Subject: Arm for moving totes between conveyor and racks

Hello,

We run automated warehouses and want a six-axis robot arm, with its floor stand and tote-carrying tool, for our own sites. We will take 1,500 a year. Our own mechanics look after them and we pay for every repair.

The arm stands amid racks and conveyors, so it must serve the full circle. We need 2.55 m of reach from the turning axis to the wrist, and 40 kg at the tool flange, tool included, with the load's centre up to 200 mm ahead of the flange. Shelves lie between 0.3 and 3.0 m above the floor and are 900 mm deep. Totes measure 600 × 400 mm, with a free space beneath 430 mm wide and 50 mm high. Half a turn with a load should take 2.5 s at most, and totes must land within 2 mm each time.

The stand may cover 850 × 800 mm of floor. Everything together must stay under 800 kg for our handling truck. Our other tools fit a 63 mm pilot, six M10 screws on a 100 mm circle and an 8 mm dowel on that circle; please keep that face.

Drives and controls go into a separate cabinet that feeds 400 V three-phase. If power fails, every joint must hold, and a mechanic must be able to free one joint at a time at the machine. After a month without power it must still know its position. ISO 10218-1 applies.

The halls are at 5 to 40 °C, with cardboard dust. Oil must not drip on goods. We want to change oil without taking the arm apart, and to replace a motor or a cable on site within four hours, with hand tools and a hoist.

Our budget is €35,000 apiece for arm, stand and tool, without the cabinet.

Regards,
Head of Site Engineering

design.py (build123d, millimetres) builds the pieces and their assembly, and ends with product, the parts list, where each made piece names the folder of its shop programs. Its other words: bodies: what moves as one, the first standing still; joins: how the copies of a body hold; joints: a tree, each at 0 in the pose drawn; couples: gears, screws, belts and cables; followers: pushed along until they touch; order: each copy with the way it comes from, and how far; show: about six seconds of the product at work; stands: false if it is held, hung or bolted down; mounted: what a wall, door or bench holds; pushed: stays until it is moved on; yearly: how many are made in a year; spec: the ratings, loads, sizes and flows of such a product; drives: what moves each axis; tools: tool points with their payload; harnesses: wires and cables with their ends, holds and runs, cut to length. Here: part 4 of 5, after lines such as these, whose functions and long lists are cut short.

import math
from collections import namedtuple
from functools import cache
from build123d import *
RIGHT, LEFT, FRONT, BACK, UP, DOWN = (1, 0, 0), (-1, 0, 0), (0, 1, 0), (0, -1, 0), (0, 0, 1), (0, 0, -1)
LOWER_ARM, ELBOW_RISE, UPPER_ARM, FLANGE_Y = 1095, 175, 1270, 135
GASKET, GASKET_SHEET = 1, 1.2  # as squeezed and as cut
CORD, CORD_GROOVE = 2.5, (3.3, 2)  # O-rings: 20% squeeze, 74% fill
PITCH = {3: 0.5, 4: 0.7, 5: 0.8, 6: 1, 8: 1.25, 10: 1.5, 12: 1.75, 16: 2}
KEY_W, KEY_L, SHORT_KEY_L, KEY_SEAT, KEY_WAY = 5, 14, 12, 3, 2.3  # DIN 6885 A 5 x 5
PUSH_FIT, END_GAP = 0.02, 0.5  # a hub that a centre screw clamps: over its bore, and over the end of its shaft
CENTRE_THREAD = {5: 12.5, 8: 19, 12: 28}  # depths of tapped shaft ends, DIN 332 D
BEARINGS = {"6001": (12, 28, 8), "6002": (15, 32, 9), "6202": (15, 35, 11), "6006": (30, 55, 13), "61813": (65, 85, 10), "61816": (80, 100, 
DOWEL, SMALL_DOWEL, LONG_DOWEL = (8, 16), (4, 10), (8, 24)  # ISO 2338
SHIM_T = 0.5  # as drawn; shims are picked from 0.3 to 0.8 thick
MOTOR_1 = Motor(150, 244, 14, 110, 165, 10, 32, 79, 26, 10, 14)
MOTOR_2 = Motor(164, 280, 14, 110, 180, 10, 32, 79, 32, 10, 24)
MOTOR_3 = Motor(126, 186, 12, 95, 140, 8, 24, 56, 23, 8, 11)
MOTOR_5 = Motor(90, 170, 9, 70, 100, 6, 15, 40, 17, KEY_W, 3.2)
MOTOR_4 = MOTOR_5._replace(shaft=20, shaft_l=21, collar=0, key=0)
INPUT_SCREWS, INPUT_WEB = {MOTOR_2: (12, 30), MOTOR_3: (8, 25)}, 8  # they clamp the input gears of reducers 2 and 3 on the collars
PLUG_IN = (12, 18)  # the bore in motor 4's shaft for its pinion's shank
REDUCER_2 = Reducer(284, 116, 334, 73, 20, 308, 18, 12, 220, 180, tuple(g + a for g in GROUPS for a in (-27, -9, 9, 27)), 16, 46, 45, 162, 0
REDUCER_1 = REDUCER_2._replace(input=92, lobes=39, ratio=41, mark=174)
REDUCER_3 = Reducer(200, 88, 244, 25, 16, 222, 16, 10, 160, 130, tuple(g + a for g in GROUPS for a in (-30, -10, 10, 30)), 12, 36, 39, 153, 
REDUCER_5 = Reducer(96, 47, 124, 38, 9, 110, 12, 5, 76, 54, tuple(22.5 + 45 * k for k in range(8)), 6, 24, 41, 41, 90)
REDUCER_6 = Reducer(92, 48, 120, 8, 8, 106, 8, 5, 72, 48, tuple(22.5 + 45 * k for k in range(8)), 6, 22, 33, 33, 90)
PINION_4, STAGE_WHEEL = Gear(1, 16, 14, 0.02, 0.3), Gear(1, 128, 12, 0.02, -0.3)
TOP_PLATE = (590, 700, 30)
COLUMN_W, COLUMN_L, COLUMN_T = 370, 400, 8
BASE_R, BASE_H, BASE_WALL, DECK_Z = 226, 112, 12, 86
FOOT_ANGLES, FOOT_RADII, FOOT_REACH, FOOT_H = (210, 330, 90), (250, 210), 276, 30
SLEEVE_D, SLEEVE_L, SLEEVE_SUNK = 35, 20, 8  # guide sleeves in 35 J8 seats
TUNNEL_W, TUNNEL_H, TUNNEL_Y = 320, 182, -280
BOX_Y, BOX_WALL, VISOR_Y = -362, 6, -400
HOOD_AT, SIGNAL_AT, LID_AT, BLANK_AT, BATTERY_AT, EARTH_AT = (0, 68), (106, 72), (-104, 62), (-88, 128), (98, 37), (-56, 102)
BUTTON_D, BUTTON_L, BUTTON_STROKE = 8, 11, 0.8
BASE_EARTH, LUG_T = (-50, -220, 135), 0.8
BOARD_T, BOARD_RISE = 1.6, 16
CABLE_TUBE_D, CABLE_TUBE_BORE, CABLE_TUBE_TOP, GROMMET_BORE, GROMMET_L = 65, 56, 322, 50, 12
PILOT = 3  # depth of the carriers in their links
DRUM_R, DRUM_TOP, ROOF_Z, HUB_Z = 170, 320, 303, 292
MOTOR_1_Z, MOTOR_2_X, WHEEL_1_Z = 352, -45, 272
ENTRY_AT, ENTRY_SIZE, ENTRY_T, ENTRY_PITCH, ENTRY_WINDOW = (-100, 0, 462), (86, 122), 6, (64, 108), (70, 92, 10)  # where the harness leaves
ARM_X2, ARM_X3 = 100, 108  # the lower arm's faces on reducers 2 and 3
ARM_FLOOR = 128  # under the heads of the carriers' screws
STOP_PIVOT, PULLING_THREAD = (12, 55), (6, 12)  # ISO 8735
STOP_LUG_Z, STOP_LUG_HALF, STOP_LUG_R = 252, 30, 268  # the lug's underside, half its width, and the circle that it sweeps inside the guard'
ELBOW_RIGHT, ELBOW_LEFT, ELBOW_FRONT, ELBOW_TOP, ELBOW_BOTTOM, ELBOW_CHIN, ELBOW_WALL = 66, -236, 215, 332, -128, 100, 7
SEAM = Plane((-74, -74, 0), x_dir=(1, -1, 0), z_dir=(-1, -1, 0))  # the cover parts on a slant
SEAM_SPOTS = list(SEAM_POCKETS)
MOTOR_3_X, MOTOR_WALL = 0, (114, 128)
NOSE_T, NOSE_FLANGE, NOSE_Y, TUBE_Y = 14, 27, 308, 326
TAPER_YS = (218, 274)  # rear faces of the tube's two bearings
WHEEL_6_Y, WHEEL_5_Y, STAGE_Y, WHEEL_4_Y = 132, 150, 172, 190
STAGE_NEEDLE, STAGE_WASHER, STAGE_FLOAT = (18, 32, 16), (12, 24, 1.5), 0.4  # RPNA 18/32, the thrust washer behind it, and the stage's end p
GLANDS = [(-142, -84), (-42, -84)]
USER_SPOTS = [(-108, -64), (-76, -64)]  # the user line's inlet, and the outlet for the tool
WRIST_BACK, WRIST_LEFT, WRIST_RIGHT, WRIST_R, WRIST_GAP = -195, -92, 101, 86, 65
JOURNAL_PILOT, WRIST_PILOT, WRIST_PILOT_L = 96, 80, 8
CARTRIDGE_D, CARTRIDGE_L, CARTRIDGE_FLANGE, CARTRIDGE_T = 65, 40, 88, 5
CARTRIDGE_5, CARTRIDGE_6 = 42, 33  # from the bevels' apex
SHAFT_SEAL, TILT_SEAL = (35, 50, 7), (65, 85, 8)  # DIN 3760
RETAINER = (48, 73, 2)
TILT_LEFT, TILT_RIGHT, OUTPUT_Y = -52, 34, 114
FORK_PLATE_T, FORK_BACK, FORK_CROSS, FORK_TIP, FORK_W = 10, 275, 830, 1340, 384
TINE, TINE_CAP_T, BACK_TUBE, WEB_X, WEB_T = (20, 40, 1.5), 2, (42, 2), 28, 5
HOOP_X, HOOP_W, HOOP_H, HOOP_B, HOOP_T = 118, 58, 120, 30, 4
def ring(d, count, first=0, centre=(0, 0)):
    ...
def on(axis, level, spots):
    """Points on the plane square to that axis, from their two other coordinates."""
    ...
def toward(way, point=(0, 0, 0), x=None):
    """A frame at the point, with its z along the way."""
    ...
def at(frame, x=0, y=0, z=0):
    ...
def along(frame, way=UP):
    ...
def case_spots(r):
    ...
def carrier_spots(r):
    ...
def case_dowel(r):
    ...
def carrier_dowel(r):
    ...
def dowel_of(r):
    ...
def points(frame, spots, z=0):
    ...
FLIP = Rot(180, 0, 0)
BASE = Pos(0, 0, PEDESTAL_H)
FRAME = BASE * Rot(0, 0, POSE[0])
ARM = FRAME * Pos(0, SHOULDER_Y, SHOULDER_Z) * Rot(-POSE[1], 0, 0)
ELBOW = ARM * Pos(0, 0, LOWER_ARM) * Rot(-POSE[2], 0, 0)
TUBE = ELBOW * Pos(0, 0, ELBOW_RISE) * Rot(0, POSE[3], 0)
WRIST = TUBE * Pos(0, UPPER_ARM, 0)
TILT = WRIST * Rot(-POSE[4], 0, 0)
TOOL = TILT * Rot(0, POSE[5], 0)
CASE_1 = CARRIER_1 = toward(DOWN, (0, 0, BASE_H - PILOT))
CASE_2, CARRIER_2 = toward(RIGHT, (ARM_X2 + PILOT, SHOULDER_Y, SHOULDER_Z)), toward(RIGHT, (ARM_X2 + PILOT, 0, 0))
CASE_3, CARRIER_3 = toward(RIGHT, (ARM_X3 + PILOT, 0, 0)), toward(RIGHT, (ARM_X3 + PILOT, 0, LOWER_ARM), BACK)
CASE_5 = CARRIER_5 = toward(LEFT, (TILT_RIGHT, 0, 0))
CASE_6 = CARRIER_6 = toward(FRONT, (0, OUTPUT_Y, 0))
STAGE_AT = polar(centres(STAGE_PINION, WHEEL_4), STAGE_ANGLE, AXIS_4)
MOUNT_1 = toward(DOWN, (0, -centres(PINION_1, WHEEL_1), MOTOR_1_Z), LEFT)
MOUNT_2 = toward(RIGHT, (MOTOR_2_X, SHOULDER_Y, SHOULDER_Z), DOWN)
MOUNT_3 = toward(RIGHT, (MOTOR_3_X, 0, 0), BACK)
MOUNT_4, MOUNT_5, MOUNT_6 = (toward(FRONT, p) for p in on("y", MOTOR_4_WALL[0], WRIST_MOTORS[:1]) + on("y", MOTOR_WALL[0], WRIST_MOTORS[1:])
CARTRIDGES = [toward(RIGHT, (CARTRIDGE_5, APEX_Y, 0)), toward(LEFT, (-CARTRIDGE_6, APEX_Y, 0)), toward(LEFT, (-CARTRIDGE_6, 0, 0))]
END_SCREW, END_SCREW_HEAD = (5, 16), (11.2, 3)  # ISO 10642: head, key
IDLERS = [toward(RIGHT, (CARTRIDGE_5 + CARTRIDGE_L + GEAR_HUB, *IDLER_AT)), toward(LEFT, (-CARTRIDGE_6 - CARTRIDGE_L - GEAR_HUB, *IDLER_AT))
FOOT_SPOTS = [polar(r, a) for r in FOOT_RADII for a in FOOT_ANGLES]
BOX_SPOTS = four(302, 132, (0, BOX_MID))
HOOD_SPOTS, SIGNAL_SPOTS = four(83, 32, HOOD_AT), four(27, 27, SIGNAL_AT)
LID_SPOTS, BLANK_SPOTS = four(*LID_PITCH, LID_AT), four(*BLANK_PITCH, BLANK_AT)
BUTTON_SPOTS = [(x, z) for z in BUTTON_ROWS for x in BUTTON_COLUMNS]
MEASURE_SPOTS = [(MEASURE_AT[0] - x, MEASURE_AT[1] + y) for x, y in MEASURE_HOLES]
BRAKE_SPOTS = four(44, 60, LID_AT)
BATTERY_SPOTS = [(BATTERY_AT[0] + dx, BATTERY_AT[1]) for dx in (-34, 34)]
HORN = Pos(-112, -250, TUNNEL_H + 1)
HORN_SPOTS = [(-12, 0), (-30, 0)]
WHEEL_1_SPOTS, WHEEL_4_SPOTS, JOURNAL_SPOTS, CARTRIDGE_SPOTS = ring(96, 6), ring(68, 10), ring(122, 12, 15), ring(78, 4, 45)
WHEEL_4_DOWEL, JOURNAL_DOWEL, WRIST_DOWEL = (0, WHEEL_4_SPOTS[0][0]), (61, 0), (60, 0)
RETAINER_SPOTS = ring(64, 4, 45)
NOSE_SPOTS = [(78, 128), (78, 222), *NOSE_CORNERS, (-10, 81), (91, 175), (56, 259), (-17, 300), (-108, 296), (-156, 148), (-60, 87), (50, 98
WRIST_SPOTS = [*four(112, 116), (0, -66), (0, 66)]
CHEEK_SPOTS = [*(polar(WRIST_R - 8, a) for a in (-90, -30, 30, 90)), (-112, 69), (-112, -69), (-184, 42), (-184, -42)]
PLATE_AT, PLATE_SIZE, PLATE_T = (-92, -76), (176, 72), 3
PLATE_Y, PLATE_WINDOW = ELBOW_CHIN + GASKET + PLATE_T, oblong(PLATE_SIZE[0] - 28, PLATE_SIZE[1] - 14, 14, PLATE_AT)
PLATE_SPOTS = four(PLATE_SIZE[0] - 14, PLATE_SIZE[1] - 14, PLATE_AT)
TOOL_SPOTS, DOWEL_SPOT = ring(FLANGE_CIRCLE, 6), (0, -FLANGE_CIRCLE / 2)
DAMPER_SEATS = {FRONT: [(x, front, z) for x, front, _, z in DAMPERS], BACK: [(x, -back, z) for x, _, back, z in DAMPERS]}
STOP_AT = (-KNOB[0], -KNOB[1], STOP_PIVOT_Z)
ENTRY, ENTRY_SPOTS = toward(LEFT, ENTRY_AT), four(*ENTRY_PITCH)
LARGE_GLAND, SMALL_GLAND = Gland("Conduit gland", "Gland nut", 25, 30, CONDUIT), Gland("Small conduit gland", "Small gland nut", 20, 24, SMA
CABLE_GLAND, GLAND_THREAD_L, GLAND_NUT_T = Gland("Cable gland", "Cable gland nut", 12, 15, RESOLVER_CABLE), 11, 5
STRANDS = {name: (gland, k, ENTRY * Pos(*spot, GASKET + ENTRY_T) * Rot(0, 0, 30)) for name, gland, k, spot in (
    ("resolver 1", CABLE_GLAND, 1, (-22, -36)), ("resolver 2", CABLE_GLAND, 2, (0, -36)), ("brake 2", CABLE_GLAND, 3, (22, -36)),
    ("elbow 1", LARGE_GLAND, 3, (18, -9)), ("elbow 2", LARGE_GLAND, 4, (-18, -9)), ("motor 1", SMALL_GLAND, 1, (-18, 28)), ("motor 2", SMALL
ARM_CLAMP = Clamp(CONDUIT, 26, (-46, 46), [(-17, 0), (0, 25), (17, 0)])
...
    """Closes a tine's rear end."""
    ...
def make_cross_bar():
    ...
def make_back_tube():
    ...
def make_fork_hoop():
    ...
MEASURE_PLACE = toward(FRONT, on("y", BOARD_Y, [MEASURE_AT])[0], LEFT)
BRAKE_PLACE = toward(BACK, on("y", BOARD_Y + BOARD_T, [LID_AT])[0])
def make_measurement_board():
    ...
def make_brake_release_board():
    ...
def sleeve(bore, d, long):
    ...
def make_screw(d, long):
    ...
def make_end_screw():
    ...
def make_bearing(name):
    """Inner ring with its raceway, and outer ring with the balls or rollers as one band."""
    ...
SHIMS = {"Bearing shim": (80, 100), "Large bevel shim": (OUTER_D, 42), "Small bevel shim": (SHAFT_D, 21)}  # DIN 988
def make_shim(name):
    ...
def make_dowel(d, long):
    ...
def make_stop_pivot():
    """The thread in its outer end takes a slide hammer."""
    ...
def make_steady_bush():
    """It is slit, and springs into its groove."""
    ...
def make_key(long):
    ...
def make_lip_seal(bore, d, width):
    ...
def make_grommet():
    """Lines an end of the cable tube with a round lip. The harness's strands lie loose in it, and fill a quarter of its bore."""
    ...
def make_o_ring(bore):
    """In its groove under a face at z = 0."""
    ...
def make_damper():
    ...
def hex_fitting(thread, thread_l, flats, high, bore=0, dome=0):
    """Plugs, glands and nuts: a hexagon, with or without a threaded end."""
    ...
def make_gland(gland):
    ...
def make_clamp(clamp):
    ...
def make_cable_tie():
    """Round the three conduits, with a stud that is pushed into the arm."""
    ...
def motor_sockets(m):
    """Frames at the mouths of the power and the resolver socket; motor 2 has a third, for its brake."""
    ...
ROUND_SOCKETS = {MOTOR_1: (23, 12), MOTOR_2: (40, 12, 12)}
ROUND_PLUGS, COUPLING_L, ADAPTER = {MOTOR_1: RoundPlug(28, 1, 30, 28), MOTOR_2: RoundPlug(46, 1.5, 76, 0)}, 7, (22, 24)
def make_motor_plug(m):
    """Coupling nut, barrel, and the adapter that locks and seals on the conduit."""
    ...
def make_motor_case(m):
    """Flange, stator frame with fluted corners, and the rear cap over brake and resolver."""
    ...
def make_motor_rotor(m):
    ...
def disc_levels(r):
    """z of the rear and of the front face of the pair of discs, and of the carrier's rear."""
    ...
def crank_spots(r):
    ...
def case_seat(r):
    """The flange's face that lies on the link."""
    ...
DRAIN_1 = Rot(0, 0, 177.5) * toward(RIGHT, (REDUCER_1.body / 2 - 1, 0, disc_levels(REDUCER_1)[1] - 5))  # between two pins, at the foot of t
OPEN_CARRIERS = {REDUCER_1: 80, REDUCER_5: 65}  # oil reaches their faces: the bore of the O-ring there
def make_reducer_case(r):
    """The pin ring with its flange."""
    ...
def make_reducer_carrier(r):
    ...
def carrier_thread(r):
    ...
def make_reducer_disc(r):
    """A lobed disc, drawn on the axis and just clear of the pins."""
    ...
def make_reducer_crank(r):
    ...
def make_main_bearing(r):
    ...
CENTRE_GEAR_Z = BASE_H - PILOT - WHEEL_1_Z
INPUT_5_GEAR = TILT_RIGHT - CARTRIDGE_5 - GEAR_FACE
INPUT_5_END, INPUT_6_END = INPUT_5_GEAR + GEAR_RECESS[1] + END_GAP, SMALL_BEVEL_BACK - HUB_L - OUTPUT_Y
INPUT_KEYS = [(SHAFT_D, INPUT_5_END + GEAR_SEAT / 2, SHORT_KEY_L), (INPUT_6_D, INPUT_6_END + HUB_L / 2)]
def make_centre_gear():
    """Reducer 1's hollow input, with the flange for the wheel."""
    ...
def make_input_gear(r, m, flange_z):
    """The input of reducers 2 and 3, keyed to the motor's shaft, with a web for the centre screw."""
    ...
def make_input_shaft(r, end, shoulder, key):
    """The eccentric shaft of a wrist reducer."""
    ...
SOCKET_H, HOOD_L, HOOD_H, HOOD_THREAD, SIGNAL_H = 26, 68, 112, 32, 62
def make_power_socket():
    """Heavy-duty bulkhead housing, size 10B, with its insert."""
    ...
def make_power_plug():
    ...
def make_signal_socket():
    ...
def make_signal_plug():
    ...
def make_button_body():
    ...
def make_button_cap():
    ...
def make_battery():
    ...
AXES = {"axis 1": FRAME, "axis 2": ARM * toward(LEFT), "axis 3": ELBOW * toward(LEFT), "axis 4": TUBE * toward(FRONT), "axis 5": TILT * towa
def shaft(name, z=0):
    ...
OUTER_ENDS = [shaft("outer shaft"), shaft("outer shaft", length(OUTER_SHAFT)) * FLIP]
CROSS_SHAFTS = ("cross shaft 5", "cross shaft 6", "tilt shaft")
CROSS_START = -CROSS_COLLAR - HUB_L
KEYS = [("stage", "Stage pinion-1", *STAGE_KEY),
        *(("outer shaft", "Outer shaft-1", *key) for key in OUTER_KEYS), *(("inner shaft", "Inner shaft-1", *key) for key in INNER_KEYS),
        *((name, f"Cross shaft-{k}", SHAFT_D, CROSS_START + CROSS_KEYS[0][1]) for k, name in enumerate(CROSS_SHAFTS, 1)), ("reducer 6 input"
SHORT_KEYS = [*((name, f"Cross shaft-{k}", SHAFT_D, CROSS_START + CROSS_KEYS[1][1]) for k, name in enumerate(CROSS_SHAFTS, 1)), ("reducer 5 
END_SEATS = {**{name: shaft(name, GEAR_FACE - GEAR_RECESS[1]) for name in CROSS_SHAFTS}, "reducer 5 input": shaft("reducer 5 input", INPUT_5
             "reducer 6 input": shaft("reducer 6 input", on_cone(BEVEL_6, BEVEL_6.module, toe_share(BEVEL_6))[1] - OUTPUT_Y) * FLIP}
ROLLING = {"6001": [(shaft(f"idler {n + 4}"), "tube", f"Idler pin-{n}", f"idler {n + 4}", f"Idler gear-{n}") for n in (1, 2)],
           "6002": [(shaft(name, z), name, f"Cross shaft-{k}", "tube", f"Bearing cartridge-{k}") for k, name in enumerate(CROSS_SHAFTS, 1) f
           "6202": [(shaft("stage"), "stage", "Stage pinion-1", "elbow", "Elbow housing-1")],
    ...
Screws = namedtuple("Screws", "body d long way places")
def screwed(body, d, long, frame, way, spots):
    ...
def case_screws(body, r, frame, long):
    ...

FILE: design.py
def carrier_screws(body, r, frame, grip, long):
    return screwed(body, r.out_screw, long, frame, UP, on("z", grip, carrier_spots(r)))


def motor_screws(body, m, frame, long):
    return screwed(body, m.screw, long, frame, DOWN, on("z", -m.flange, ring(m.circle, 4, 45)))


def clamp_screws(body, clamp, frame, seats):
    return screwed(body, 5, 16, frame, along(seats[0]), ear_points(clamp, seats, 2 * CLAMP_FOOT))


SCREWS = {
    "Foot screw": screwed("base", 16, 60, BASE, UP, on("z", FOOT_H + 3, FOOT_SPOTS)),
    "Reducer 1 carrier screw": carrier_screws("base", REDUCER_1, BASE * CARRIER_1, BASE_H - PILOT - DECK_Z, 50),
    "Reducer 1 case screw": case_screws("frame", REDUCER_1, FRAME * CASE_1, 40),
    "Reducer 2 carrier screw": carrier_screws("lower arm", REDUCER_2, ARM * CARRIER_2, ARM_FLOOR - ARM_X2 - PILOT, 50),
    "Reducer 2 case screw": case_screws("frame", REDUCER_2, FRAME * CASE_2, 40),
    "Reducer 3 carrier screw": carrier_screws("lower arm", REDUCER_3, ARM * CARRIER_3, ARM_FLOOR - ARM_X3 - PILOT, 35),
    "Reducer 3 case screw": case_screws("elbow", REDUCER_3, ELBOW * CASE_3, 35),
    "Reducer 5 carrier screw": screwed("tilt", 6, 50, TILT * CARRIER_5, DOWN, on("z", 6 - REDUCER_5.length, carrier_spots(REDUCER_5))),
    "Reducer 5 case screw": screwed("tube", 5, 20, WRIST * CASE_5, DOWN, on("z", -REDUCER_5.length, case_spots(REDUCER_5))),
    "Reducer 6 carrier screw": carrier_screws("tool", REDUCER_6, TOOL * CARRIER_6, FLANGE_Y - OUTPUT_Y - 13, 16),
    "Reducer 6 case screw": case_screws("tilt", REDUCER_6, TILT * CASE_6, 16),
    "Motor 1 screw": motor_screws("frame", MOTOR_1, FRAME * MOUNT_1, 30),
    "Motor 2 screw": motor_screws("frame", MOTOR_2, FRAME * MOUNT_2, 25),
    "Motor 3 screw": motor_screws("elbow", MOTOR_3, ELBOW * MOUNT_3, 30),
    "Motor 4 screw": motor_screws("elbow", MOTOR_4, ELBOW * MOUNT_4, 20),
    "Motor 5 screw": motor_screws("elbow", MOTOR_5, ELBOW * MOUNT_5, 20),
    "Motor 6 screw": motor_screws("elbow", MOTOR_5, ELBOW * MOUNT_6, 20),
    **{f"Input gear {n} screw": screwed(f"motor {n}", *INPUT_SCREWS[m], shaft(f"motor {n}"), UP, [(0, 0, m.shaft_l + END_GAP + INPUT_WEB)]) for n, m in enumerate(INPUT_SCREWS, 2)},
    "Axis 1 wheel screw": screwed("reducer 1 input", 6, 20, shaft("reducer 1 input"), DOWN, on("z", CENTRE_GEAR_Z - 10, WHEEL_1_SPOTS)),
    "Axis 4 wheel screw": screwed("tube", 6, 30, AXES["axis 4"], DOWN, on("z", WHEEL_4_Y + 6, WHEEL_4_SPOTS)),
    "Journal screw": screwed("tube", 8, 25, TUBE, BACK, on("y", NOSE_Y + 10, JOURNAL_SPOTS)),
    "Wrist screw": screwed("tube", 8, 40, TUBE, BACK, on("y", TUBE_END - TUBE_FLANGE_T, WRIST_SPOTS)),
    "Retainer screw": screwed("tube", 4, 10, TUBE, FRONT, on("y", RETAINER_Y + RETAINER[2], RETAINER_SPOTS)),
    "Gear cover screw": screwed("elbow", 8, 30, ELBOW, FRONT, on("y", ELBOW_FRONT + NOSE_T, NOSE_SPOTS)),
    "Elbow cover screw": screwed("elbow", 6, 20, ELBOW * SEAM.location, UP, on("z", COVER_SEAT, SEAM_SPOTS)),
    "Cable plate screw": screwed("elbow", 5, 12, ELBOW, FRONT, on("y", PLATE_Y, PLATE_SPOTS)),
    "Right cartridge screw": screwed("tube", 4, 12, WRIST, RIGHT, points(CARTRIDGES[0], CARTRIDGE_SPOTS, CARTRIDGE_L)),
    "Left cartridge screw": screwed("tube", 4, 12, WRIST, LEFT, [p for frame in CARTRIDGES[1:] for p in points(frame, CARTRIDGE_SPOTS, CARTRIDGE_L)]),
    "Wrist cover screw": screwed("tube", 5, 16, WRIST, RIGHT, on("x", WRIST_RIGHT + GASKET + COVER_T, CHEEK_SPOTS)),
    "Wrist plate screw": screwed("tube", 5, 16, WRIST, LEFT, on("x", WRIST_LEFT - GASKET - COVER_T, CHEEK_SPOTS)),
    "Fork screw": screwed("tool", 10, 25, AXES["axis 6"], UP, on("z", FLANGE_Y + FORK_PLATE_T, TOOL_SPOTS)),
    "Guard screw": screwed("base", 8, 25, BASE * HORN, UP, on("z", 14, HORN_SPOTS)),
    "Box screw": screwed("base", 5, 16, BASE, BACK, on("y", BOX_FACE - 8, BOX_SPOTS)),
    "Panel screw": screwed("base", 4, 10, BASE, BACK, [*on("y", BOX_Y - 4, HOOD_SPOTS), *on("y", BOX_Y - 3, SIGNAL_SPOTS), *on("y", BOX_Y - GASKET - BLANK_T, BLANK_SPOTS)]),
    "Lid screw": screwed("base", 4, 30, BASE, BACK, on("y", BOX_Y - GASKET - LID[2], LID_SPOTS)),
    "Board screw": screwed("base", 4, 8, BASE, FRONT, [*on("y", BOARD_Y + BOARD_T, MEASURE_SPOTS), *on("y", BOX_INSIDE + 10, BATTERY_SPOTS)]),
    "Earth screw": screwed("base", 4, 8, BASE, FRONT, on("y", BOX_INSIDE + 8 + LUG_T, [EARTH_AT])),
    "Base earth screw": screwed("base", 5, 10, BASE, BACK, [at(Pos(BASE_EARTH), y=-LUG_T)]),
    "Brake board screw": screwed("base", 3, 8, BASE, FRONT, on("y", BOARD_Y + BOARD_T, BRAKE_SPOTS)),
    "Arm clamp screw": clamp_screws("lower arm", ARM_CLAMP, ARM, ARM_CLAMP_SEATS),
    "Base clamp screw": clamp_screws("base", SPINE_CLAMP, BASE, SPINE_SEATS),
    "Entry screw": screwed("frame", 5, 16, FRAME * ENTRY, UP, on("z", GASKET + ENTRY_T, ENTRY_SPOTS)),
    "Drum clamp screw": clamp_screws("frame", DRUM_CLAMP, FRAME, [DRUM_SEAT]),
    "Column clamp screw": clamp_screws("base", CONDUIT_CLAMP, BASE, CONDUIT_SEATS[:1]),
    "Plate clamp screw": clamp_screws("base", CONDUIT_CLAMP, BASE, CONDUIT_SEATS[1:]),
    "Clip screw": Screws("frame", 5, 14, None, [FRAME * seat * Pos(0, TRUNK_CLIP.ears[0], 2 * CLAMP_FOOT) for seat in TRUNK_SEATS]),
}
OIL_PLUGS = [*(("frame", FRAME * toward(LEFT, p)) for p in (OIL_1, *OIL_2)), ("elbow", ELBOW * toward(FRONT, DRAIN_3)),
             *(("elbow", ELBOW * toward(FRONT, p)) for p in on("y", ELBOW_FRONT + NOSE_T, OIL_4)), ("frame", FRAME * CASE_1 * DRAIN_1)]
REDUCERS = {1: (REDUCER_1, FRAME * CASE_1, "frame", BASE * CARRIER_1, "base"), 2: (REDUCER_2, FRAME * CASE_2, "frame", ARM * CARRIER_2, "lower arm"),
            3: (REDUCER_3, ELBOW * CASE_3, "elbow", ARM * CARRIER_3, "lower arm"), 5: (REDUCER_5, WRIST * CASE_5, "tube", TILT * CARRIER_5, "tilt"),
            6: (REDUCER_6, TILT * CASE_6, "tilt", TOOL * CARRIER_6, "tool")}
# Dowels: the joint that each clocks, its body, the copy that it is pressed into, and its middle, with z out of that copy
LINK_COPIES = {"base": "Base-1", "frame": "Frame-1", "lower arm": "Lower arm-1", "elbow": "Elbow housing-1", "tube": "Wrist body-1", "tilt": "Tilt housing-1", "tool": "Tool flange-1"}
DOWEL_NAMES = {DOWEL: "Dowel", SMALL_DOWEL: "Small dowel", LONG_DOWEL: "Long dowel"}
DOWELS = {DOWEL: {"fork": ("tool", None, AXES["axis 6"] * Pos(*DOWEL_SPOT, FLANGE_Y)),
                  "journal": ("tube", "Arm tube-1", TUBE * toward(BACK, *on("y", TUBE_Y, [JOURNAL_DOWEL]))),
                  "wrist": ("tube", "Arm tube-1", TUBE * toward(FRONT, *on("y", TUBE_END, [WRIST_DOWEL])))},
          SMALL_DOWEL: {"wheel": ("tube", "Tube journal-1", AXES["axis 4"] * Pos(*WHEEL_4_DOWEL, JOURNAL_Y) * FLIP)},
          LONG_DOWEL: {f"cover {k}": ("elbow", "Elbow housing-1", ELBOW * toward(FRONT, p)) for k, p in enumerate(on("y", ELBOW_FRONT, NOSE_DOWELS), 1)}}
for n, (r, case, case_body, carrier, carrier_body) in REDUCERS.items():
    DOWELS[dowel_of(r)] |= {f"case {n}": (case_body, LINK_COPIES[case_body], case * Pos(case_dowel(r)) * case_seat(r) * FLIP),
                            f"carrier {n}": (carrier_body, LINK_COPIES[carrier_body], carrier * Pos(carrier_dowel(r)) * FLIP)}

# O-rings: bore, body, and the faces that they lie under
O_RINGS = {"Wrist O-ring": (WRIST_PILOT, "tube", [TUBE * toward(BACK, (0, TUBE_END, 0))]),
           "Journal O-ring": (JOURNAL_PILOT, "tube", [TUBE * toward(BACK, (0, TUBE_Y, 0))]),
           "Pivot O-ring": (CARTRIDGE_D, "tube", [WRIST * CARTRIDGES[2] * Pos(0, 0, CARTRIDGE_FACE - (CORD_GROOVE[0] - CORD_GROOVE[1]) / 2)]),
           "Large motor O-ring": (MOTOR_1.pilot, "frame", [FRAME * MOUNT_1, FRAME * MOUNT_2]),
           "Motor 3 O-ring": (MOTOR_3.pilot, "elbow", [ELBOW * MOUNT_3]),
           "Small motor O-ring": (MOTOR_4.pilot, "elbow", [ELBOW * mount for mount in (MOUNT_4, MOUNT_5, MOUNT_6)]),
           "Large reducer O-ring": (REDUCER_2.body, "frame", [FRAME * case * case_seat(REDUCER_2) for case in (CASE_1, CASE_2)]),
           **{f"Reducer {n} O-ring": (r.body, body, [case * case_seat(r)]) for n, (r, case, body, _, _) in REDUCERS.items() if n > 2},
           **{f"Carrier {n} O-ring": (OPEN_CARRIERS[r], body, [carrier]) for n, (r, _, _, carrier, body) in REDUCERS.items() if r in OPEN_CARRIERS}}


def o_rings(name):
    return several(make_o_ring(O_RINGS[name][0]), O_RINGS[name][2])


def dowels(size):
    return several(make_dowel(*size), [middle * Pos(0, 0, -size[1] / 2) for _, _, middle in DOWELS[size].values()])


def gasket(face):
    """Where a gasket lies on that face: it is drawn as cut, into both of its neighbours."""
    return face * Pos(0, 0, (GASKET - GASKET_SHEET) / 2)


def screws(name):
    return [place * make_screw(SCREWS[name].d, SCREWS[name].long) for place in SCREWS[name].places]


def several(piece, places):
    return [place * piece for place in places]


def discs(n):
    r, _, _, carrier, _ = REDUCERS[n]
    low, high, _ = disc_levels(r)
    return several(make_reducer_disc(r), [carrier * Pos(0, 0, z) for z in (low, (low + high) / 2 + 0.5)])


def cranks(n):
    r, _, _, carrier, _ = REDUCERS[n]
    return several(make_reducer_crank(r), [carrier * Pos(spot) for spot in crank_spots(r)])


def main_bearings(n):
    r, case = REDUCERS[n][:2]
    low, high, _ = disc_levels(r)
    return several(make_main_bearing(r), [case * Pos(0, 0, high + 0.1), case * Pos(0, 0, low - 0.1) * FLIP])


def rings(size, which):
    return several(make_bearing(size)[which], [row[0] for row in ROLLING[size]])


def gland_seats(gland):
    """Where each gland of a kind stands, and how thick the plate is there."""
    elbow = [(ELBOW * toward(FRONT, p), PLATE_T) for p in on("y", PLATE_Y, GLANDS) if gland is LARGE_GLAND]
    return elbow + [(FRAME * seat, ENTRY_T) for kind, _, seat in STRANDS.values() if kind is gland]


def glands(gland):
    return several(make_gland(gland), [seat for seat, _ in gland_seats(gland)])


def gland_nuts(gland):
    return several(hex_fitting(0, 0, gland.flats, GLAND_NUT_T, gland.thread), [seat * Pos(0, 0, -wall) * FLIP for seat, wall in gland_seats(gland)])


def on_box(spot, out=0):
    return BASE * toward(BACK, on("y", BOX_Y - out, [spot])[0])


if __name__ == "__main__":
    assembly = Compound(children=[
        Pos(0, 0, 0) * make_floor_plate(),  # Floor plate-1
        *several(make_column_side(), [BASE * toward(way, (way[0] * (COLUMN_W / 2 - COLUMN_T), 0, at(COLUMN_FRONT)[2])) for way in (RIGHT, LEFT)]),  # Column side
        BASE * Rot(0, 0, 180) * COLUMN_FRONT * make_column_back(),  # Column back-1
        BASE * COLUMN_FRONT * make_column_front(),  # Column front-1
        BASE * Pos(0, 0, -TOP_PLATE[2]) * make_top_plate(),  # Top plate-1
        *several(make_guide_sleeve(), [BASE * Pos(p) for p in on("z", -SLEEVE_SUNK, FOOT_SPOTS[:2])]),  # Guide sleeve
        BASE * make_base(),  # Base-1
        *several(sleeve(17, 30, 3), [BASE * Pos(p) for p in on("z", FOOT_H, FOOT_SPOTS)]),  # Foot washer
        BASE * Pos(0, 0, CABLE_TUBE_TOP - length(CABLE_TUBE)) * make_cable_tube(),  # Cable tube-1
        *several(make_grommet(), [BASE * Pos(0, 0, CABLE_TUBE_TOP), BASE * Pos(0, 0, CABLE_TUBE_TOP - length(CABLE_TUBE)) * FLIP]),  # Harness grommet
        BASE * HORN * make_cable_guard(),  # Cable guard-1
        BASE * make_connector_box(),  # Connector box-1
        gasket(BASE * toward(BACK, (0, TUNNEL_Y, 0))) * make_box_gasket(),  # Box gasket-1
        gasket(on_box(LID_AT)) * make_lid_gasket(),  # Lid gasket-1
        on_box(LID_AT, GASKET) * make_port_lid(),  # Port lid-1
        gasket(on_box(BLANK_AT)) * make_blanking_gasket(),  # Blanking gasket-1
        on_box(BLANK_AT, GASKET) * make_blanking_plate(),  # Blanking plate-1
        on_box(HOOD_AT) * make_power_socket(),  # Power socket-1
        on_box(HOOD_AT, SOCKET_H) * make_power_plug(),  # Power plug-1
        on_box(HOOD_AT, SOCKET_H + HOOD_L) * hex_fitting(HOOD_THREAD, 9, 38, 16, dome=HOOD_H - HOOD_L - 16),  # Power gland-1
        on_box(SIGNAL_AT) * make_signal_socket(),  # Signal socket-1
        on_box(SIGNAL_AT, 14) * make_signal_plug(),  # Signal plug-1
        *several(make_button_body(), map(on_box, BUTTON_SPOTS)),  # Brake button body
        *several(make_button_cap(), map(on_box, BUTTON_SPOTS)),  # Brake button cap
        *several(hex_fitting(0, 0, 10, 2, BUTTON_D), [on_box(spot, -BOX_WALL - 2) for spot in BUTTON_SPOTS]),  # Brake button nut
        BASE * MEASURE_PLACE * make_measurement_board(),  # Measurement board-1
        BASE * BRAKE_PLACE * make_brake_release_board(),  # Brake release board-1
        on_box(BATTERY_AT, -BOX_WALL - 8) * FLIP * make_battery(),  # Battery-1

        FRAME * CASE_1 * make_reducer_case(REDUCER_1),  # Reducer 1 case-1
        BASE * CARRIER_1 * make_reducer_carrier(REDUCER_1),  # Reducer 1 carrier-1
        *discs(1),  # Reducer 1 disc
        *cranks(1),  # Reducer 1 crank
        *main_bearings(1),  # Reducer 1 main bearing
        shaft("reducer 1 input") * make_centre_gear(),  # Reducer 1 centre gear-1
        shaft("reducer 1 input", CENTRE_GEAR_Z) * FLIP * make_axis_1_wheel(),  # Axis 1 wheel-1
        FRAME * make_frame(),  # Frame-1
        FRAME * Pos(0, 0, ROOF_Z + 10) * FLIP * make_lip_seal(CABLE_TUBE_D, 80, 8),  # Axis 1 seal-1
        FRAME * Pos(STOP_AT) * Pos(0, 0, -STOP_PIN_EYE) * make_stop_pin(),  # Stop pin-1
        FRAME * toward(FRONT, STOP_AT) * Pos(0, 0, STOP_LUG_HALF - 2 - STOP_PIVOT[1]) * make_stop_pivot(),  # Stop pivot-1
        FRAME * MOUNT_1 * make_motor_case(MOTOR_1),  # Motor 1 stator-1
        FRAME * MOUNT_1 * motor_sockets(MOTOR_1)[0] * make_motor_plug(MOTOR_1),  # Motor 1 plug-1
        shaft("motor 1") * make_motor_rotor(MOTOR_1),  # Motor 1 rotor-1
        shaft("motor 1", MOTOR_1_Z - WHEEL_1_Z + 2) * FLIP * make_axis_1_pinion(),  # Axis 1 pinion-1

        FRAME * CASE_2 * make_reducer_case(REDUCER_2),  # Reducer 2 case-1
        ARM * CARRIER_2 * make_reducer_carrier(REDUCER_2),  # Reducer 2 carrier-1
        *discs(2),  # Reducer 2 disc
        *cranks(2),  # Reducer 2 crank
        *main_bearings(2),  # Reducer 2 main bearing
        shaft("motor 2", ARM_X2 + PILOT - MOTOR_2_X) * make_input_gear(REDUCER_2, MOTOR_2, MOTOR_2_X - ARM_X2 - PILOT),  # Reducer 2 input gear-1
        FRAME * MOUNT_2 * make_motor_case(MOTOR_2),  # Motor 2 stator-1
        FRAME * MOUNT_2 * motor_sockets(MOTOR_2)[0] * make_motor_plug(MOTOR_2),  # Motor 2 plug-1
        shaft("motor 2") * make_motor_rotor(MOTOR_2),  # Motor 2 rotor-1
        ARM * make_lower_arm(),  # Lower arm-1
        *several(make_damper(), [ARM * toward(way, p) for way, spots in DAMPER_SEATS.items() for p in spots]),  # Damper

        ELBOW * CASE_3 * make_reducer_case(REDUCER_3),  # Reducer 3 case-1
        ARM * CARRIER_3 * make_reducer_carrier(REDUCER_3),  # Reducer 3 carrier-1
        *discs(3),  # Reducer 3 disc
        *cranks(3),  # Reducer 3 crank
        *main_bearings(3),  # Reducer 3 main bearing
        shaft("motor 3", ARM_X3 + PILOT - MOTOR_3_X) * make_input_gear(REDUCER_3, MOTOR_3, MOTOR_3_X - ARM_X3 - PILOT),  # Reducer 3 input gear-1
        ELBOW * MOUNT_3 * make_motor_case(MOTOR_3),  # Motor 3 stator-1
        shaft("motor 3") * make_motor_rotor(MOTOR_3),  # Motor 3 rotor-1
        ELBOW * make_elbow_housing(),  # Elbow housing-1
        gasket(ELBOW * SEAM.location) * make_elbow_gasket(),  # Elbow gasket-1
        ELBOW * SEAM.location * make_elbow_cover(),  # Elbow cover-1
        ELBOW * toward(RIGHT, FILLER_AT) * hex_fitting(12, 12, 19, 10),  # Blanking plug-1
        ELBOW * toward(BACK, (0, PLATE_Y, 0)) * make_cable_plate(),  # Cable plate-1
        gasket(ELBOW * toward(BACK, (0, PLATE_Y - PLATE_T, 0))) * make_cable_plate_gasket(),  # Cable plate gasket-1
        *glands(LARGE_GLAND),  # Conduit gland
        *several(hex_fitting(20, 8, 24, 6, dome=10), [ELBOW * toward(FRONT, p) * Rot(0, 0, 30) for p in on("y", PLATE_Y, USER_SPOTS)]),  # User socket
        *gland_nuts(LARGE_GLAND),  # Gland nut
        *several(hex_fitting(0, 0, 24, 5, 20), [ELBOW * toward(BACK, p) * Rot(0, 0, 30) for p in on("y", PLATE_Y - PLATE_T, USER_SPOTS)]),  # Socket nut

        ELBOW * MOUNT_4 * make_motor_case(MOTOR_4),  # Motor 4 stator-1
        shaft("motor 4") * make_motor_rotor(MOTOR_4),  # Motor 4 rotor-1
        shaft("motor 4", MOTOR_4.shaft_l - PLUG_IN[1]) * make_axis_4_pinion(),  # Axis 4 pinion-1
        shaft("stage") * make_stage_pinion(),  # Stage pinion-1
        shaft("stage", STAGE_Y + STAGE_WHEEL.width - STAGE_FOOT) * FLIP * make_stage_wheel(),  # Stage wheel-1
        ELBOW * make_gear_cover(),  # Gear cover-1
        ELBOW * toward(FRONT, *on("y", ELBOW_FRONT, [STAGE_AT])) * sleeve(STAGE_NEEDLE[0] + 0.03, *STAGE_NEEDLE[1:]),  # Stage needle bearing-1
        ELBOW * toward(FRONT, *on("y", STAGE_HEAD, [STAGE_AT])) * sleeve(*STAGE_WASHER),  # Stage thrust washer-1
        ELBOW * AXIS_4_FRAME * Pos(0, 0, NOSE_Y) * FLIP * make_lip_seal(*SEAL_4),  # Axis 4 seal-1
        AXES["axis 4"] * Pos(0, 0, WHEEL_4_Y) * make_axis_4_wheel(),  # Axis 4 wheel-1
        AXES["axis 4"] * Pos(0, 0, TAPER_YS[0] - SHIM_T) * make_shim("Bearing shim"),  # Bearing shim-1
        AXES["axis 4"] * Pos(0, 0, JOURNAL_Y) * make_tube_journal(),  # Tube journal-1
        TUBE * make_arm_tube(),  # Arm tube-1

        *several(make_motor_case(MOTOR_5), [ELBOW * MOUNT_5, ELBOW * MOUNT_6]),  # Wrist motor stator
        *several(make_motor_rotor(MOTOR_5), [shaft("motor 5"), shaft("motor 6")]),  # Wrist motor rotor
        *several(make_wrist_motor_pinion(), [shaft("motor 5", WHEEL_5_Y + 13 - MOTOR_WALL[0]) * FLIP, shaft("motor 6", WHEEL_6_Y - 1 - MOTOR_WALL[0])]),  # Wrist motor pinion
        shaft("outer shaft") * make_outer_shaft(),  # Outer shaft-1
        shaft("outer shaft") * make_outer_shaft_wheel(),  # Outer shaft wheel-1
        shaft("outer shaft", APEX - OUTER_Y) * FLIP * make_bevel(*BEVELS["Large bevel"]),  # Large bevel-1
        shaft("outer shaft", RETAINER_Y - OUTER_Y) * make_shim("Large bevel shim"),  # Large bevel shim-1
        AXES["axis 4"] * Pos(0, 0, RETAINER_Y) * make_bearing_retainer(),  # Bearing retainer-1
        *several(make_lip_seal(*SHAFT_SEAL), [AXES["axis 4"] * Pos(0, 0, REAR_SEAL_Y) * FLIP, AXES["axis 4"] * Pos(0, 0, FRONT_BEARING_Y - 1 - SHAFT_SEAL[2])]),  # Outer shaft seal
        *several(sleeve(NEEDLE[0] + 0.06, *NEEDLE[1:]), [end * Pos(0, 0, 1) for end in OUTER_ENDS]),  # Needle bearing
        *several(sleeve(*NEEDLE_SEAL), [end * Pos(0, 0, 1 + NEEDLE[2]) for end in OUTER_ENDS]),  # Inner shaft seal
        shaft("outer shaft", SPACER_Y - OUTER_Y) * make_shaft_spacer(),  # Shaft spacer-1
        shaft("inner shaft", INNER_HUB + INNER_HALF[1]) * make_steady_bush(),  # Steady bush-1
        *several(sleeve(*THRUST_WASHER), [shaft("inner shaft", z) for z in (INNER_HUB, OUTER_END - INNER_Y)]),  # Thrust washer
        shaft("inner shaft") * make_inner_shaft(),  # Inner shaft-1
        shaft("inner shaft", WHEEL_6_Y - INNER_Y) * make_inner_shaft_wheel(),  # Inner shaft wheel-1
        *several(make_bevel(*BEVELS["Small bevel"]), [shaft("inner shaft", APEX - INNER_Y) * FLIP, shaft("reducer 6 input", -OUTPUT_Y), *(shaft(name, -CARTRIDGE_6) for name in CROSS_SHAFTS[1:])]),  # Small bevel
        shaft("reducer 6 input", SMALL_BEVEL_BACK - OUTPUT_Y) * make_shim("Small bevel shim"),  # Small bevel shim-1

        WRIST * make_wrist_body(),  # Wrist body-1
        *several(make_bearing_cartridge(), [WRIST * frame for frame in CARTRIDGES]),  # Bearing cartridge
        *several(make_cartridge_shim(), [WRIST * frame * Pos(0, 0, CARTRIDGE_FACE) for frame in CARTRIDGES]),  # Cartridge shim
        shaft("cross shaft 5", -CARTRIDGE_5) * make_bevel(*BEVELS["Large cross bevel"]),  # Large cross bevel-1
        *several(make_cross_shaft(), [shaft(name, CROSS_START) for name in CROSS_SHAFTS]),  # Cross shaft
        *several(make_bearing_spacer(), [shaft(name, BEARINGS["6002"][2]) for name in CROSS_SHAFTS]),  # Bearing spacer
        *several(make_wrist_gear(), [*(shaft(name, GEAR_FACE) * FLIP for name in CROSS_SHAFTS), shaft("reducer 5 input", INPUT_5_GEAR)]),  # Wrist gear
        *several(make_end_washer(), END_SEATS.values()),  # End washer
        *several(make_end_screw(), [seat * Pos(0, 0, length(END_WASHER)) for seat in END_SEATS.values()]),  # End screw
        *several(make_idler_gear(), [shaft("idler 5"), shaft("idler 6")]),  # Idler gear
        *several(make_idler_pin(), [WRIST * idler * Pos(0, 0, 8 - IDLER_PIN.outside[0][1]) for idler in IDLERS]),  # Idler pin
        *several(make_wrist_gasket(), [gasket(WRIST * toward(RIGHT, (x, 0, 0))) for x in (WRIST_RIGHT, WRIST_LEFT - GASKET)]),  # Wrist gasket
        WRIST * toward(RIGHT, (WRIST_RIGHT + GASKET, 0, 0)) * make_wrist_cover(),  # Wrist cover-1
        WRIST * toward(RIGHT, (WRIST_LEFT - GASKET - COVER_T, 0, 0)) * make_wrist_plate(),  # Wrist plate-1
        WRIST * CASE_5 * make_reducer_case(REDUCER_5),  # Reducer 5 case-1
        TILT * CARRIER_5 * make_reducer_carrier(REDUCER_5),  # Reducer 5 carrier-1
        *discs(5),  # Reducer 5 disc
        *main_bearings(5),  # Reducer 5 main bearing
        shaft("reducer 5 input") * make_input_shaft(REDUCER_5, INPUT_5_END, INPUT_5_END + GEAR_SEAT, INPUT_KEYS[0]),  # Reducer 5 input shaft-1
        TILT * make_tilt_housing(),  # Tilt housing-1
        TILT * toward(RIGHT, (TILT_LEFT, 0, 0)) * make_lip_seal(*TILT_SEAL),  # Axis 5 seal-1
        TILT * CASE_6 * make_reducer_case(REDUCER_6),  # Reducer 6 case-1
        TOOL * CARRIER_6 * make_reducer_carrier(REDUCER_6),  # Reducer 6 carrier-1
        *discs(6),  # Reducer 6 disc
        *main_bearings(6),  # Reducer 6 main bearing
        shaft("reducer 6 input") * make_input_shaft(REDUCER_6, INPUT_6_END, INPUT_6_END + HUB_L + SHIM_T, INPUT_KEYS[1]),  # Reducer 6 input shaft-1
        AXES["axis 6"] * Pos(0, 0, FLANGE_Y - length(TOOL_FLANGE)) * make_tool_flange(),  # Tool flange-1

        AXES["axis 6"] * Pos(0, 0, FLANGE_Y - 5) * make_fork_plate(),  # Fork plate-1
        *several(make_fork_web(), [TOOL * toward(RIGHT, (x - WEB_T / 2, FORK_BACK, 0)) for x in (-WEB_X, WEB_X)]),  # Fork web
        TOOL * toward(RIGHT, (-FORK_INSIDE / 2, FORK_BACK, 0)) * make_back_tube(),  # Back tube-1
        *several(make_tine(), [TOOL * toward(FRONT, (side * (FORK_W - TINE[0]) / 2, TINE_START, 0)) for side in (-1, 1)]),  # Tine
        *several(make_tine_cap(), [TOOL * toward(BACK, (side * (FORK_W - TINE[0]) / 2, TINE_START, 0)) for side in (-1, 1)]),  # Tine cap
        TOOL * toward(RIGHT, (-FORK_INSIDE / 2, FORK_CROSS, 0)) * make_cross_bar(),  # Cross bar-1
        TOOL * Pos(HOOP_X, FORK_BACK, BACK_TUBE[0] / 2) * make_fork_hoop(),  # Fork hoop-1

        *several(make_key(KEY_L), [shaft(name, z) * Pos(d / 2, 0, 0) for name, _, d, z in KEYS]),  # Key
        *several(make_key(SHORT_KEY_L), [shaft(name, z) * Pos(d / 2, 0, 0) for name, _, d, z in SHORT_KEYS]),  # Short key
        *dowels(DOWEL),  # Dowel
        *dowels(SMALL_DOWEL),  # Small dowel
        *dowels(LONG_DOWEL),  # Long dowel
        *rings("6001", 0),  # Bearing 6001 inner ring

        *rings("6001", 1),  # Bearing 6001 outer ring
        *rings("6002", 0),  # Bearing 6002 inner ring
        *rings("6002", 1),  # Bearing 6002 outer ring
        *rings("6202", 0),  # Bearing 6202 inner ring
        *rings("6202", 1),  # Bearing 6202 outer ring
        *rings("6006", 0),  # Bearing 6006 inner ring
        *rings("6006", 1),  # Bearing 6006 outer ring
        *rings("61813", 0),  # Bearing 61813 inner ring
        *rings("61813", 1),  # Bearing 61813 outer ring
        *rings("61816", 0),  # Bearing 61816 inner ring
        *rings("61816", 1),  # Bearing 61816 outer ring
        *rings("32916", 0),  # Bearing 32916 inner ring
        *rings("32916", 1),  # Bearing 32916 outer ring
        *o_rings("Wrist O-ring"),  # Wrist O-ring
        *o_rings("Journal O-ring"),  # Journal O-ring
        *o_rings("Pivot O-ring"),  # Pivot O-ring
        *o_rings("Large motor O-ring"),  # Large motor O-ring
        *o_rings("Motor 3 O-ring"),  # Motor 3 O-ring
        *o_rings("Small motor O-ring"),  # Small motor O-ring
        *o_rings("Large reducer O-ring"),  # Large reducer O-ring
        *o_rings("Reducer 3 O-ring"),  # Reducer 3 O-ring
        *o_rings("Reducer 5 O-ring"),  # Reducer 5 O-ring
        *o_rings("Reducer 6 O-ring"),  # Reducer 6 O-ring
        *o_rings("Carrier 1 O-ring"),  # Carrier 1 O-ring
        *o_rings("Carrier 5 O-ring"),  # Carrier 5 O-ring
        *several(hex_fitting(12, 12, 17, 6), [place for _, place in OIL_PLUGS]),  # Oil plug
        *several(hex_fitting(6, COVER_T, 10, 4), [WRIST * toward(LEFT, p) for p in on("x", WRIST_LEFT - GASKET - COVER_T, WRIST_OIL)]),  # Wrist plug
        *several(make_clamp(ARM_CLAMP), [ARM * seat for seat in ARM_CLAMP_SEATS]),  # Arm clamp
        *several(make_cable_tie(), [ARM * seat for seat in ARM_TIE_SEATS]),  # Cable tie
        *several(make_clamp(TRUNK_CLIP), [FRAME * seat for seat in TRUNK_SEATS]),  # Harness clip
        BASE * SPINE_SEATS[0] * make_clamp(SPINE_CLAMP),  # Harness clamp-1
        FRAME * DRUM_SEAT * make_clamp(DRUM_CLAMP),  # Drum clamp-1
        gasket(FRAME * ENTRY) * make_entry_gasket(),  # Entry gasket-1
        FRAME * ENTRY * Pos(0, 0, GASKET) * make_entry_plate(),  # Entry plate-1
        *glands(SMALL_GLAND),  # Small conduit gland
        *gland_nuts(SMALL_GLAND),  # Small gland nut
        *glands(CABLE_GLAND),  # Cable gland
        *gland_nuts(CABLE_GLAND),  # Cable gland nut
        *several(make_clamp(CONDUIT_CLAMP), [BASE * seat for seat in CONDUIT_SEATS]),  # Conduit clamp
        *screws("Foot screw"),  # Foot screw
        *screws("Reducer 1 carrier screw"),  # Reducer 1 carrier screw
        *screws("Reducer 1 case screw"),  # Reducer 1 case screw
        *screws("Reducer 2 carrier screw"),  # Reducer 2 carrier screw
        *screws("Reducer 2 case screw"),  # Reducer 2 case screw
        *screws("Reducer 3 carrier screw"),  # Reducer 3 carrier screw
        *screws("Reducer 3 case screw"),  # Reducer 3 case screw
        *screws("Reducer 5 carrier screw"),  # Reducer 5 carrier screw
        *screws("Reducer 5 case screw"),  # Reducer 5 case screw
        *screws("Reducer 6 carrier screw"),  # Reducer 6 carrier screw
        *screws("Reducer 6 case screw"),  # Reducer 6 case screw
        *screws("Motor 1 screw"),  # Motor 1 screw
        *screws("Motor 2 screw"),  # Motor 2 screw
        *screws("Motor 3 screw"),  # Motor 3 screw
        *screws("Motor 4 screw"),  # Motor 4 screw
        *screws("Motor 5 screw"),  # Motor 5 screw
        *screws("Motor 6 screw"),  # Motor 6 screw
        *screws("Input gear 2 screw"),  # Input gear 2 screw
        *screws("Input gear 3 screw"),  # Input gear 3 screw
        *screws("Axis 1 wheel screw"),  # Axis 1 wheel screw
        *screws("Axis 4 wheel screw"),  # Axis 4 wheel screw
        *screws("Journal screw"),  # Journal screw
        *screws("Wrist screw"),  # Wrist screw
        *screws("Retainer screw"),  # Retainer screw
        *screws("Gear cover screw"),  # Gear cover screw
        *screws("Elbow cover screw"),  # Elbow cover screw
        *screws("Cable plate screw"),  # Cable plate screw
        *screws("Right cartridge screw"),  # Right cartridge screw
        *screws("Left cartridge screw"),  # Left cartridge screw
        *screws("Wrist cover screw"),  # Wrist cover screw
        *screws("Wrist plate screw"),  # Wrist plate screw
        *screws("Fork screw"),  # Fork screw
        *screws("Guard screw"),  # Guard screw
        *screws("Box screw"),  # Box screw
        *screws("Panel screw"),  # Panel screw
        *screws("Lid screw"),  # Lid screw
        *screws("Board screw"),  # Board screw
        *screws("Earth screw"),  # Earth screw
        *screws("Base earth screw"),  # Base earth screw
        *screws("Brake board screw"),  # Brake board screw
        *screws("Arm clamp screw"),  # Arm clamp screw
        *screws("Base clamp screw"),  # Base clamp screw
        *screws("Entry screw"),  # Entry screw
        *screws("Drum clamp screw"),  # Drum clamp screw
        *screws("Column clamp screw"),  # Column clamp screw
        *screws("Plate clamp screw"),  # Plate clamp screw
        *screws("Clip screw"),  # Clip screw
    ])


# ================================================================ pieces
WHITE, GREY, BLACK = "#e6e6e4 paint", "#c9cbcf paint", "black paint"
MADE = {("mild steel S235", GREY): ["Floor plate", "Column side", "Column back", "Column front", "Top plate"],
        ("mild steel S235", WHITE): ["Fork plate", "Fork web", "Back tube", "Tine", "Tine cap", "Cross bar", "Fork hoop", "Cable plate", "Entry plate"],
        ("ductile iron", WHITE): ["Base", "Frame", "Lower arm", "Tilt housing"],
        ("aluminium A356", WHITE): ["Cable guard", "Elbow housing", "Elbow cover", "Gear cover", "Arm tube", "Wrist body", "Wrist cover"],
        ("aluminium A356", BLACK): ["Connector box"],
        ("aluminium 5052-H32", WHITE): ["Wrist plate"],
        ("aluminium 5052-H32", "aluminium"): ["Blanking plate"],
        ("aluminium 6061-T6", BLACK): ["Port lid"],
        ("steel C45", "steel"): ["Outer shaft", "Shaft spacer", "Cross shaft", "Bearing spacer", "End washer", "Bearing cartridge", "Idler pin"],
        ("hardened shaft steel", "steel"): ["Inner shaft"],
        ("stainless steel 304", "stainless steel"): ["Bearing retainer", "Cartridge shim"],
        ("steel C45", "blackened steel"): ["Guide sleeve", "Cable tube", "Tube journal"],
        ("steel C45", "nickel"): ["Tool flange"],
        ("alloy steel 42CrMo4", "blackened steel"): ["Stop pin"],
        ("case-hardening steel 16MnCr5", "steel"): [name.replace("_", " ").capitalize() for name in SPURS],
        ("rubber NBR", "black rubber"): ["Box gasket", "Lid gasket", "Blanking gasket", "Elbow gasket", "Cable plate gasket", "Entry gasket", "Wrist gasket"],
        ("FR4", "green plastic"): ["Measurement board", "Brake release board"]}
pieces = {name: {"folder": name.lower().replace(" ", "_"), "material": material, "finish": finish} for (material, finish), names in MADE.items() for name in names}


def buy(name, bought, grams, material="steel", finish="steel", threads=()):
    pieces[name] = {"bought": bought, "grams": grams, "material": material, "finish": finish, **({"threads": threads} if threads else {})}


def threads(d, z0, z1, spots=((0, 0),), male=False, pitch=None):
    return [{"male": male, "d": d, "pitch": pitch or PITCH.get(d, 1.5), "from": [*spot, z0], "to": [*spot, z1]} for spot in spots]


REDUCER_PARTS = {1: (1960, {"case": 15500, "carrier": 16500, "disc": 4200, "crank": 800, "main bearing": 1500, "centre gear": 1900}),
                 2: (3720, {"case": 14500, "carrier": 16500, "disc": 4200, "crank": 1300, "main bearing": 1400, "input gear": 390}),
                 3: (1570, {"case": 6300, "carrier": 7200, "disc": 1650, "crank": 530, "main bearing": 500, "input gear": 200}),
                 5: (200, {"case": 890, "carrier": 1000, "disc": 190, "main bearing": 70, "input shaft": 150}),
                 6: (140, {"case": 810, "carrier": 1000, "disc": 185, "main bearing": 70, "input shaft": 230})}
for n, (torque, parts) in REDUCER_PARTS.items():
    r = REDUCERS[n][0]
    tapped = {"carrier": threads(r.out_screw, 0, -carrier_thread(r), carrier_spots(r)) if n != 5 else (), "centre gear": threads(6, CENTRE_GEAR_Z, CENTRE_GEAR_Z + 11, WHEEL_1_SPOTS),
              "input shaft": threads(END_SCREW[0], *((INPUT_5_END if n == 5 else INPUT_6_END) + z for z in (0, CENTRE_THREAD[END_SCREW[0]]))),
              "case": [{"male": False, "d": 12, "pitch": PITCH[12], "from": at(DRAIN_1), "to": at(DRAIN_1, z=-14)}] if n == 1 else ()}
    for part, grams in parts.items():
        buy(f"Reducer {n} {part}", f"cycloidal reducer {r.flange} mm, {r.ratio}:1, {torque} N m, with angular contact main bearings and oil seal", grams, finish=WHITE if part == "case" else "steel", threads=tapped.get(part))
for name, m, kw, stator, rotor in (("Motor 1", MOTOR_1, 4.4, 13500, 4500), ("Motor 2", MOTOR_2, 7.5, 18000, 6000), ("Motor 3", MOTOR_3, 3.5, 8500, 2500),
                                   ("Motor 4", MOTOR_4, 1.0, 3400, 1100), ("Wrist motor", MOTOR_5, 1.0, 3400, 1100)):
    bought = f"AC servo motor {m.side} mm, 400 V {kw} kW, {m.torque} N m, {'keyed shaft' + ' with tapped end' * (m in INPUT_SCREWS) if m.key else 'shaft bored for a plug-in pinion'}, with resolver and 24 V brake {round(1.4 * m.torque)} N m"
    buy(f"{name} stator", bought, stator, finish=WHITE if m.side > 130 else BLACK)
    buy(f"{name} rotor", bought, rotor, threads=threads(INPUT_SCREWS[m][0], m.shaft_l, m.shaft_l - CENTRE_THREAD[INPUT_SCREWS[m][0]]) if m in INPUT_SCREWS else ())
for n, (m, grams) in enumerate(zip(ROUND_PLUGS, (130, 420)), 1):
    d, pitch, socket = ROUND_SOCKETS[m][0], ROUND_PLUGS[m].pitch, motor_sockets(m)[0]
    buy(f"Motor {n} plug", f"M{d} power connector, {'angled' if ROUND_PLUGS[m].rise else 'straight'}, 6 poles, 630 V, IP67, with sealed adapter for conduit 12", grams, "zinc", "nickel", threads(d, -COUPLING_L, 0, pitch=pitch))
    pieces[f"Motor {n} stator"]["threads"] = [{"male": True, "d": d, "pitch": pitch, "from": at(socket, z=-COUPLING_L - 1), "to": at(socket)}]
for size, bought, inner, outer in (("6001", "ball bearing 6001 C3", 7, 15), ("6002", "ball bearing 6002 C3", 9, 21), ("6202", "ball bearing 6202", 13, 32), ("6006", "ball bearing 6006 C3", 35, 85),
                                   ("61813", "ball bearing 61813", 40, 90), ("61816", "ball bearing 61816", 50, 100), ("32916", "taper roller bearing 32916", 180, 360)):
    buy(f"Bearing {size} inner ring", "{}, {} x {} x {}".format(bought, *BEARINGS[size]), inner)
    buy(f"Bearing {size} outer ring", "{}, {} x {} x {}".format(bought, *BEARINGS[size]), outer)
for (name, (gear, bore, _, _)), grams in zip(BEVELS.items(), (330, 220, 70)):
    buy(name, f"mitre gear module {gear.module}, {gear.teeth} teeth, case hardened and lapped with its mate, bore {bore} with keyway", grams)
buy("Needle bearing", "drawn cup needle bearing HK 1812", 13)
buy("Stage needle bearing", "aligning needle roller bearing RPNA 18/32, 18 x 32 x 16", 52)
buy("Stage thrust washer", "thrust washer {} x {} x {}, steel-backed PTFE and bronze".format(*STAGE_WASHER), 3.8)
buy("Steady bush", "slit guide ring for a 20 bore, 10 wide, PTFE with bronze", 2.4, "PTFE", "brown plastic")
pieces["Steady bush"]["flexible"] = True
buy("Thrust washer", "thrust washer 18 x 28 x 2, bronze, with oil grooves", 6, "phosphor bronze", "bronze")
for (name, (bore, d)), grams in zip(SHIMS.items(), (11, 2.6, 0.7)):
    buy(name, f"shim DIN 988 {bore} x {d} x {SHIM_T}", grams)
for name, size, grams in (("Axis 1", (CABLE_TUBE_D, 80, 8), 18), ("Axis 4", SEAL_4, 55), ("Axis 5", TILT_SEAL, 22), ("Outer shaft", SHAFT_SEAL, 10), ("Inner shaft", NEEDLE_SEAL, 1.3)):
    buy(f"{name} seal", "radial shaft seal {} x {} x {}, NBR".format(*size), grams, "rubber NBR", "black rubber")
for name, (bore, _, _) in O_RINGS.items():
    buy(name, f"O-ring {bore} x {CORD}, NBR", round(bore / 52, 1), "rubber NBR", "black rubber")
buy("Harness grommet", f"tube end bushing {GROMMET_BORE} x {CABLE_TUBE_BORE}, with a round lip", 12, "PA6", "black plastic")
buy("Key", f"parallel key DIN 6885 A 5 x 5 x {KEY_L}", 2.5)
buy("Short key", f"parallel key DIN 6885 A 5 x 5 x {SHORT_KEY_L}", 2.1)
buy("Damper", "polyurethane buffer 30 x 25 with M8 stud", 35, "rubber", "black rubber", threads(8, 0, -12, male=True))
buy("Oil plug", "oil plug M12 with bonded seal", 22, threads=threads(12, 0, -12, male=True))
buy("Wrist plug", "screw plug M6 with bonded seal", 4, threads=threads(6, 0, -COVER_T, male=True))
buy("Blanking plug", "hexagon filler plug M12 with bonded seal", 25, "steel", WHITE, threads(12, 0, -12, male=True))
for gland, grips, grams, nut_grams in ((LARGE_GLAND, "conduit", 14, 9), (SMALL_GLAND, "conduit", 9, 6), (CABLE_GLAND, "cable", 4, 3)):
    buy(gland.name, f"{grips} gland M{gland.thread} x 1.5, IP68, with strain relief", grams, "PA6", "black plastic", threads(gland.thread, 0, -GLAND_THREAD_L, male=True, pitch=1.5))
    buy(gland.nut, f"lock nut M{gland.thread} x 1.5", nut_grams, "brass", "nickel", threads(gland.thread, 0, GLAND_NUT_T, pitch=1.5))
buy("User socket", "M23 socket, 12 poles with solder cups, M20 x 1.5 panel thread, sealed when not mated", 45, "brass", "nickel", threads(20, 0, -8, male=True))
buy("Socket nut", "lock nut M20 x 1.5", 6, "brass", "nickel", threads(20, 0, 5))
BUTTON = "push button switch M8 x 0.75, momentary, snap action, silver contacts for coils (DC-13, 24 V 1 A; 125 V insulation), IP67, with panel seal and two leads"
buy("Brake button body", BUTTON, 3.5, "brass", "nickel", threads(BUTTON_D, 0, -BUTTON_L, male=True, pitch=0.75))
buy("Brake button cap", BUTTON, 1, "brass", "nickel")
buy("Brake button nut", "thin nut M8 x 0.75", 0.6, "brass", "nickel", threads(BUTTON_D, 0, 2, pitch=0.75))
for name, grams in (("Power socket", 210), ("Power plug", 390)):
    buy(name, "heavy-duty modular connector size 10B, 690 V: three modules, each 3 poles 40 A and 4 poles 10 A, 2 earth terminals; with latch and gasket", grams, "aluminium", "#8d9096 paint")
pieces["Power plug"]["threads"] = threads(HOOD_THREAD, HOOD_L, HOOD_L - 12)
buy("Power gland", "EMC cable gland M32 x 1.5", 110, "brass", "nickel", threads(HOOD_THREAD, 0, -9, male=True))
for name, grams in (("Signal socket", 40), ("Signal plug", 70)):
    buy(name, "M23 signal connector, 12 poles, with flange and gasket", grams, "zinc", "nickel")
buy("Battery", "lithium backup battery pack 3.6 V 17 Ah, primary cells, fused", 377, "ABS", "black plastic")
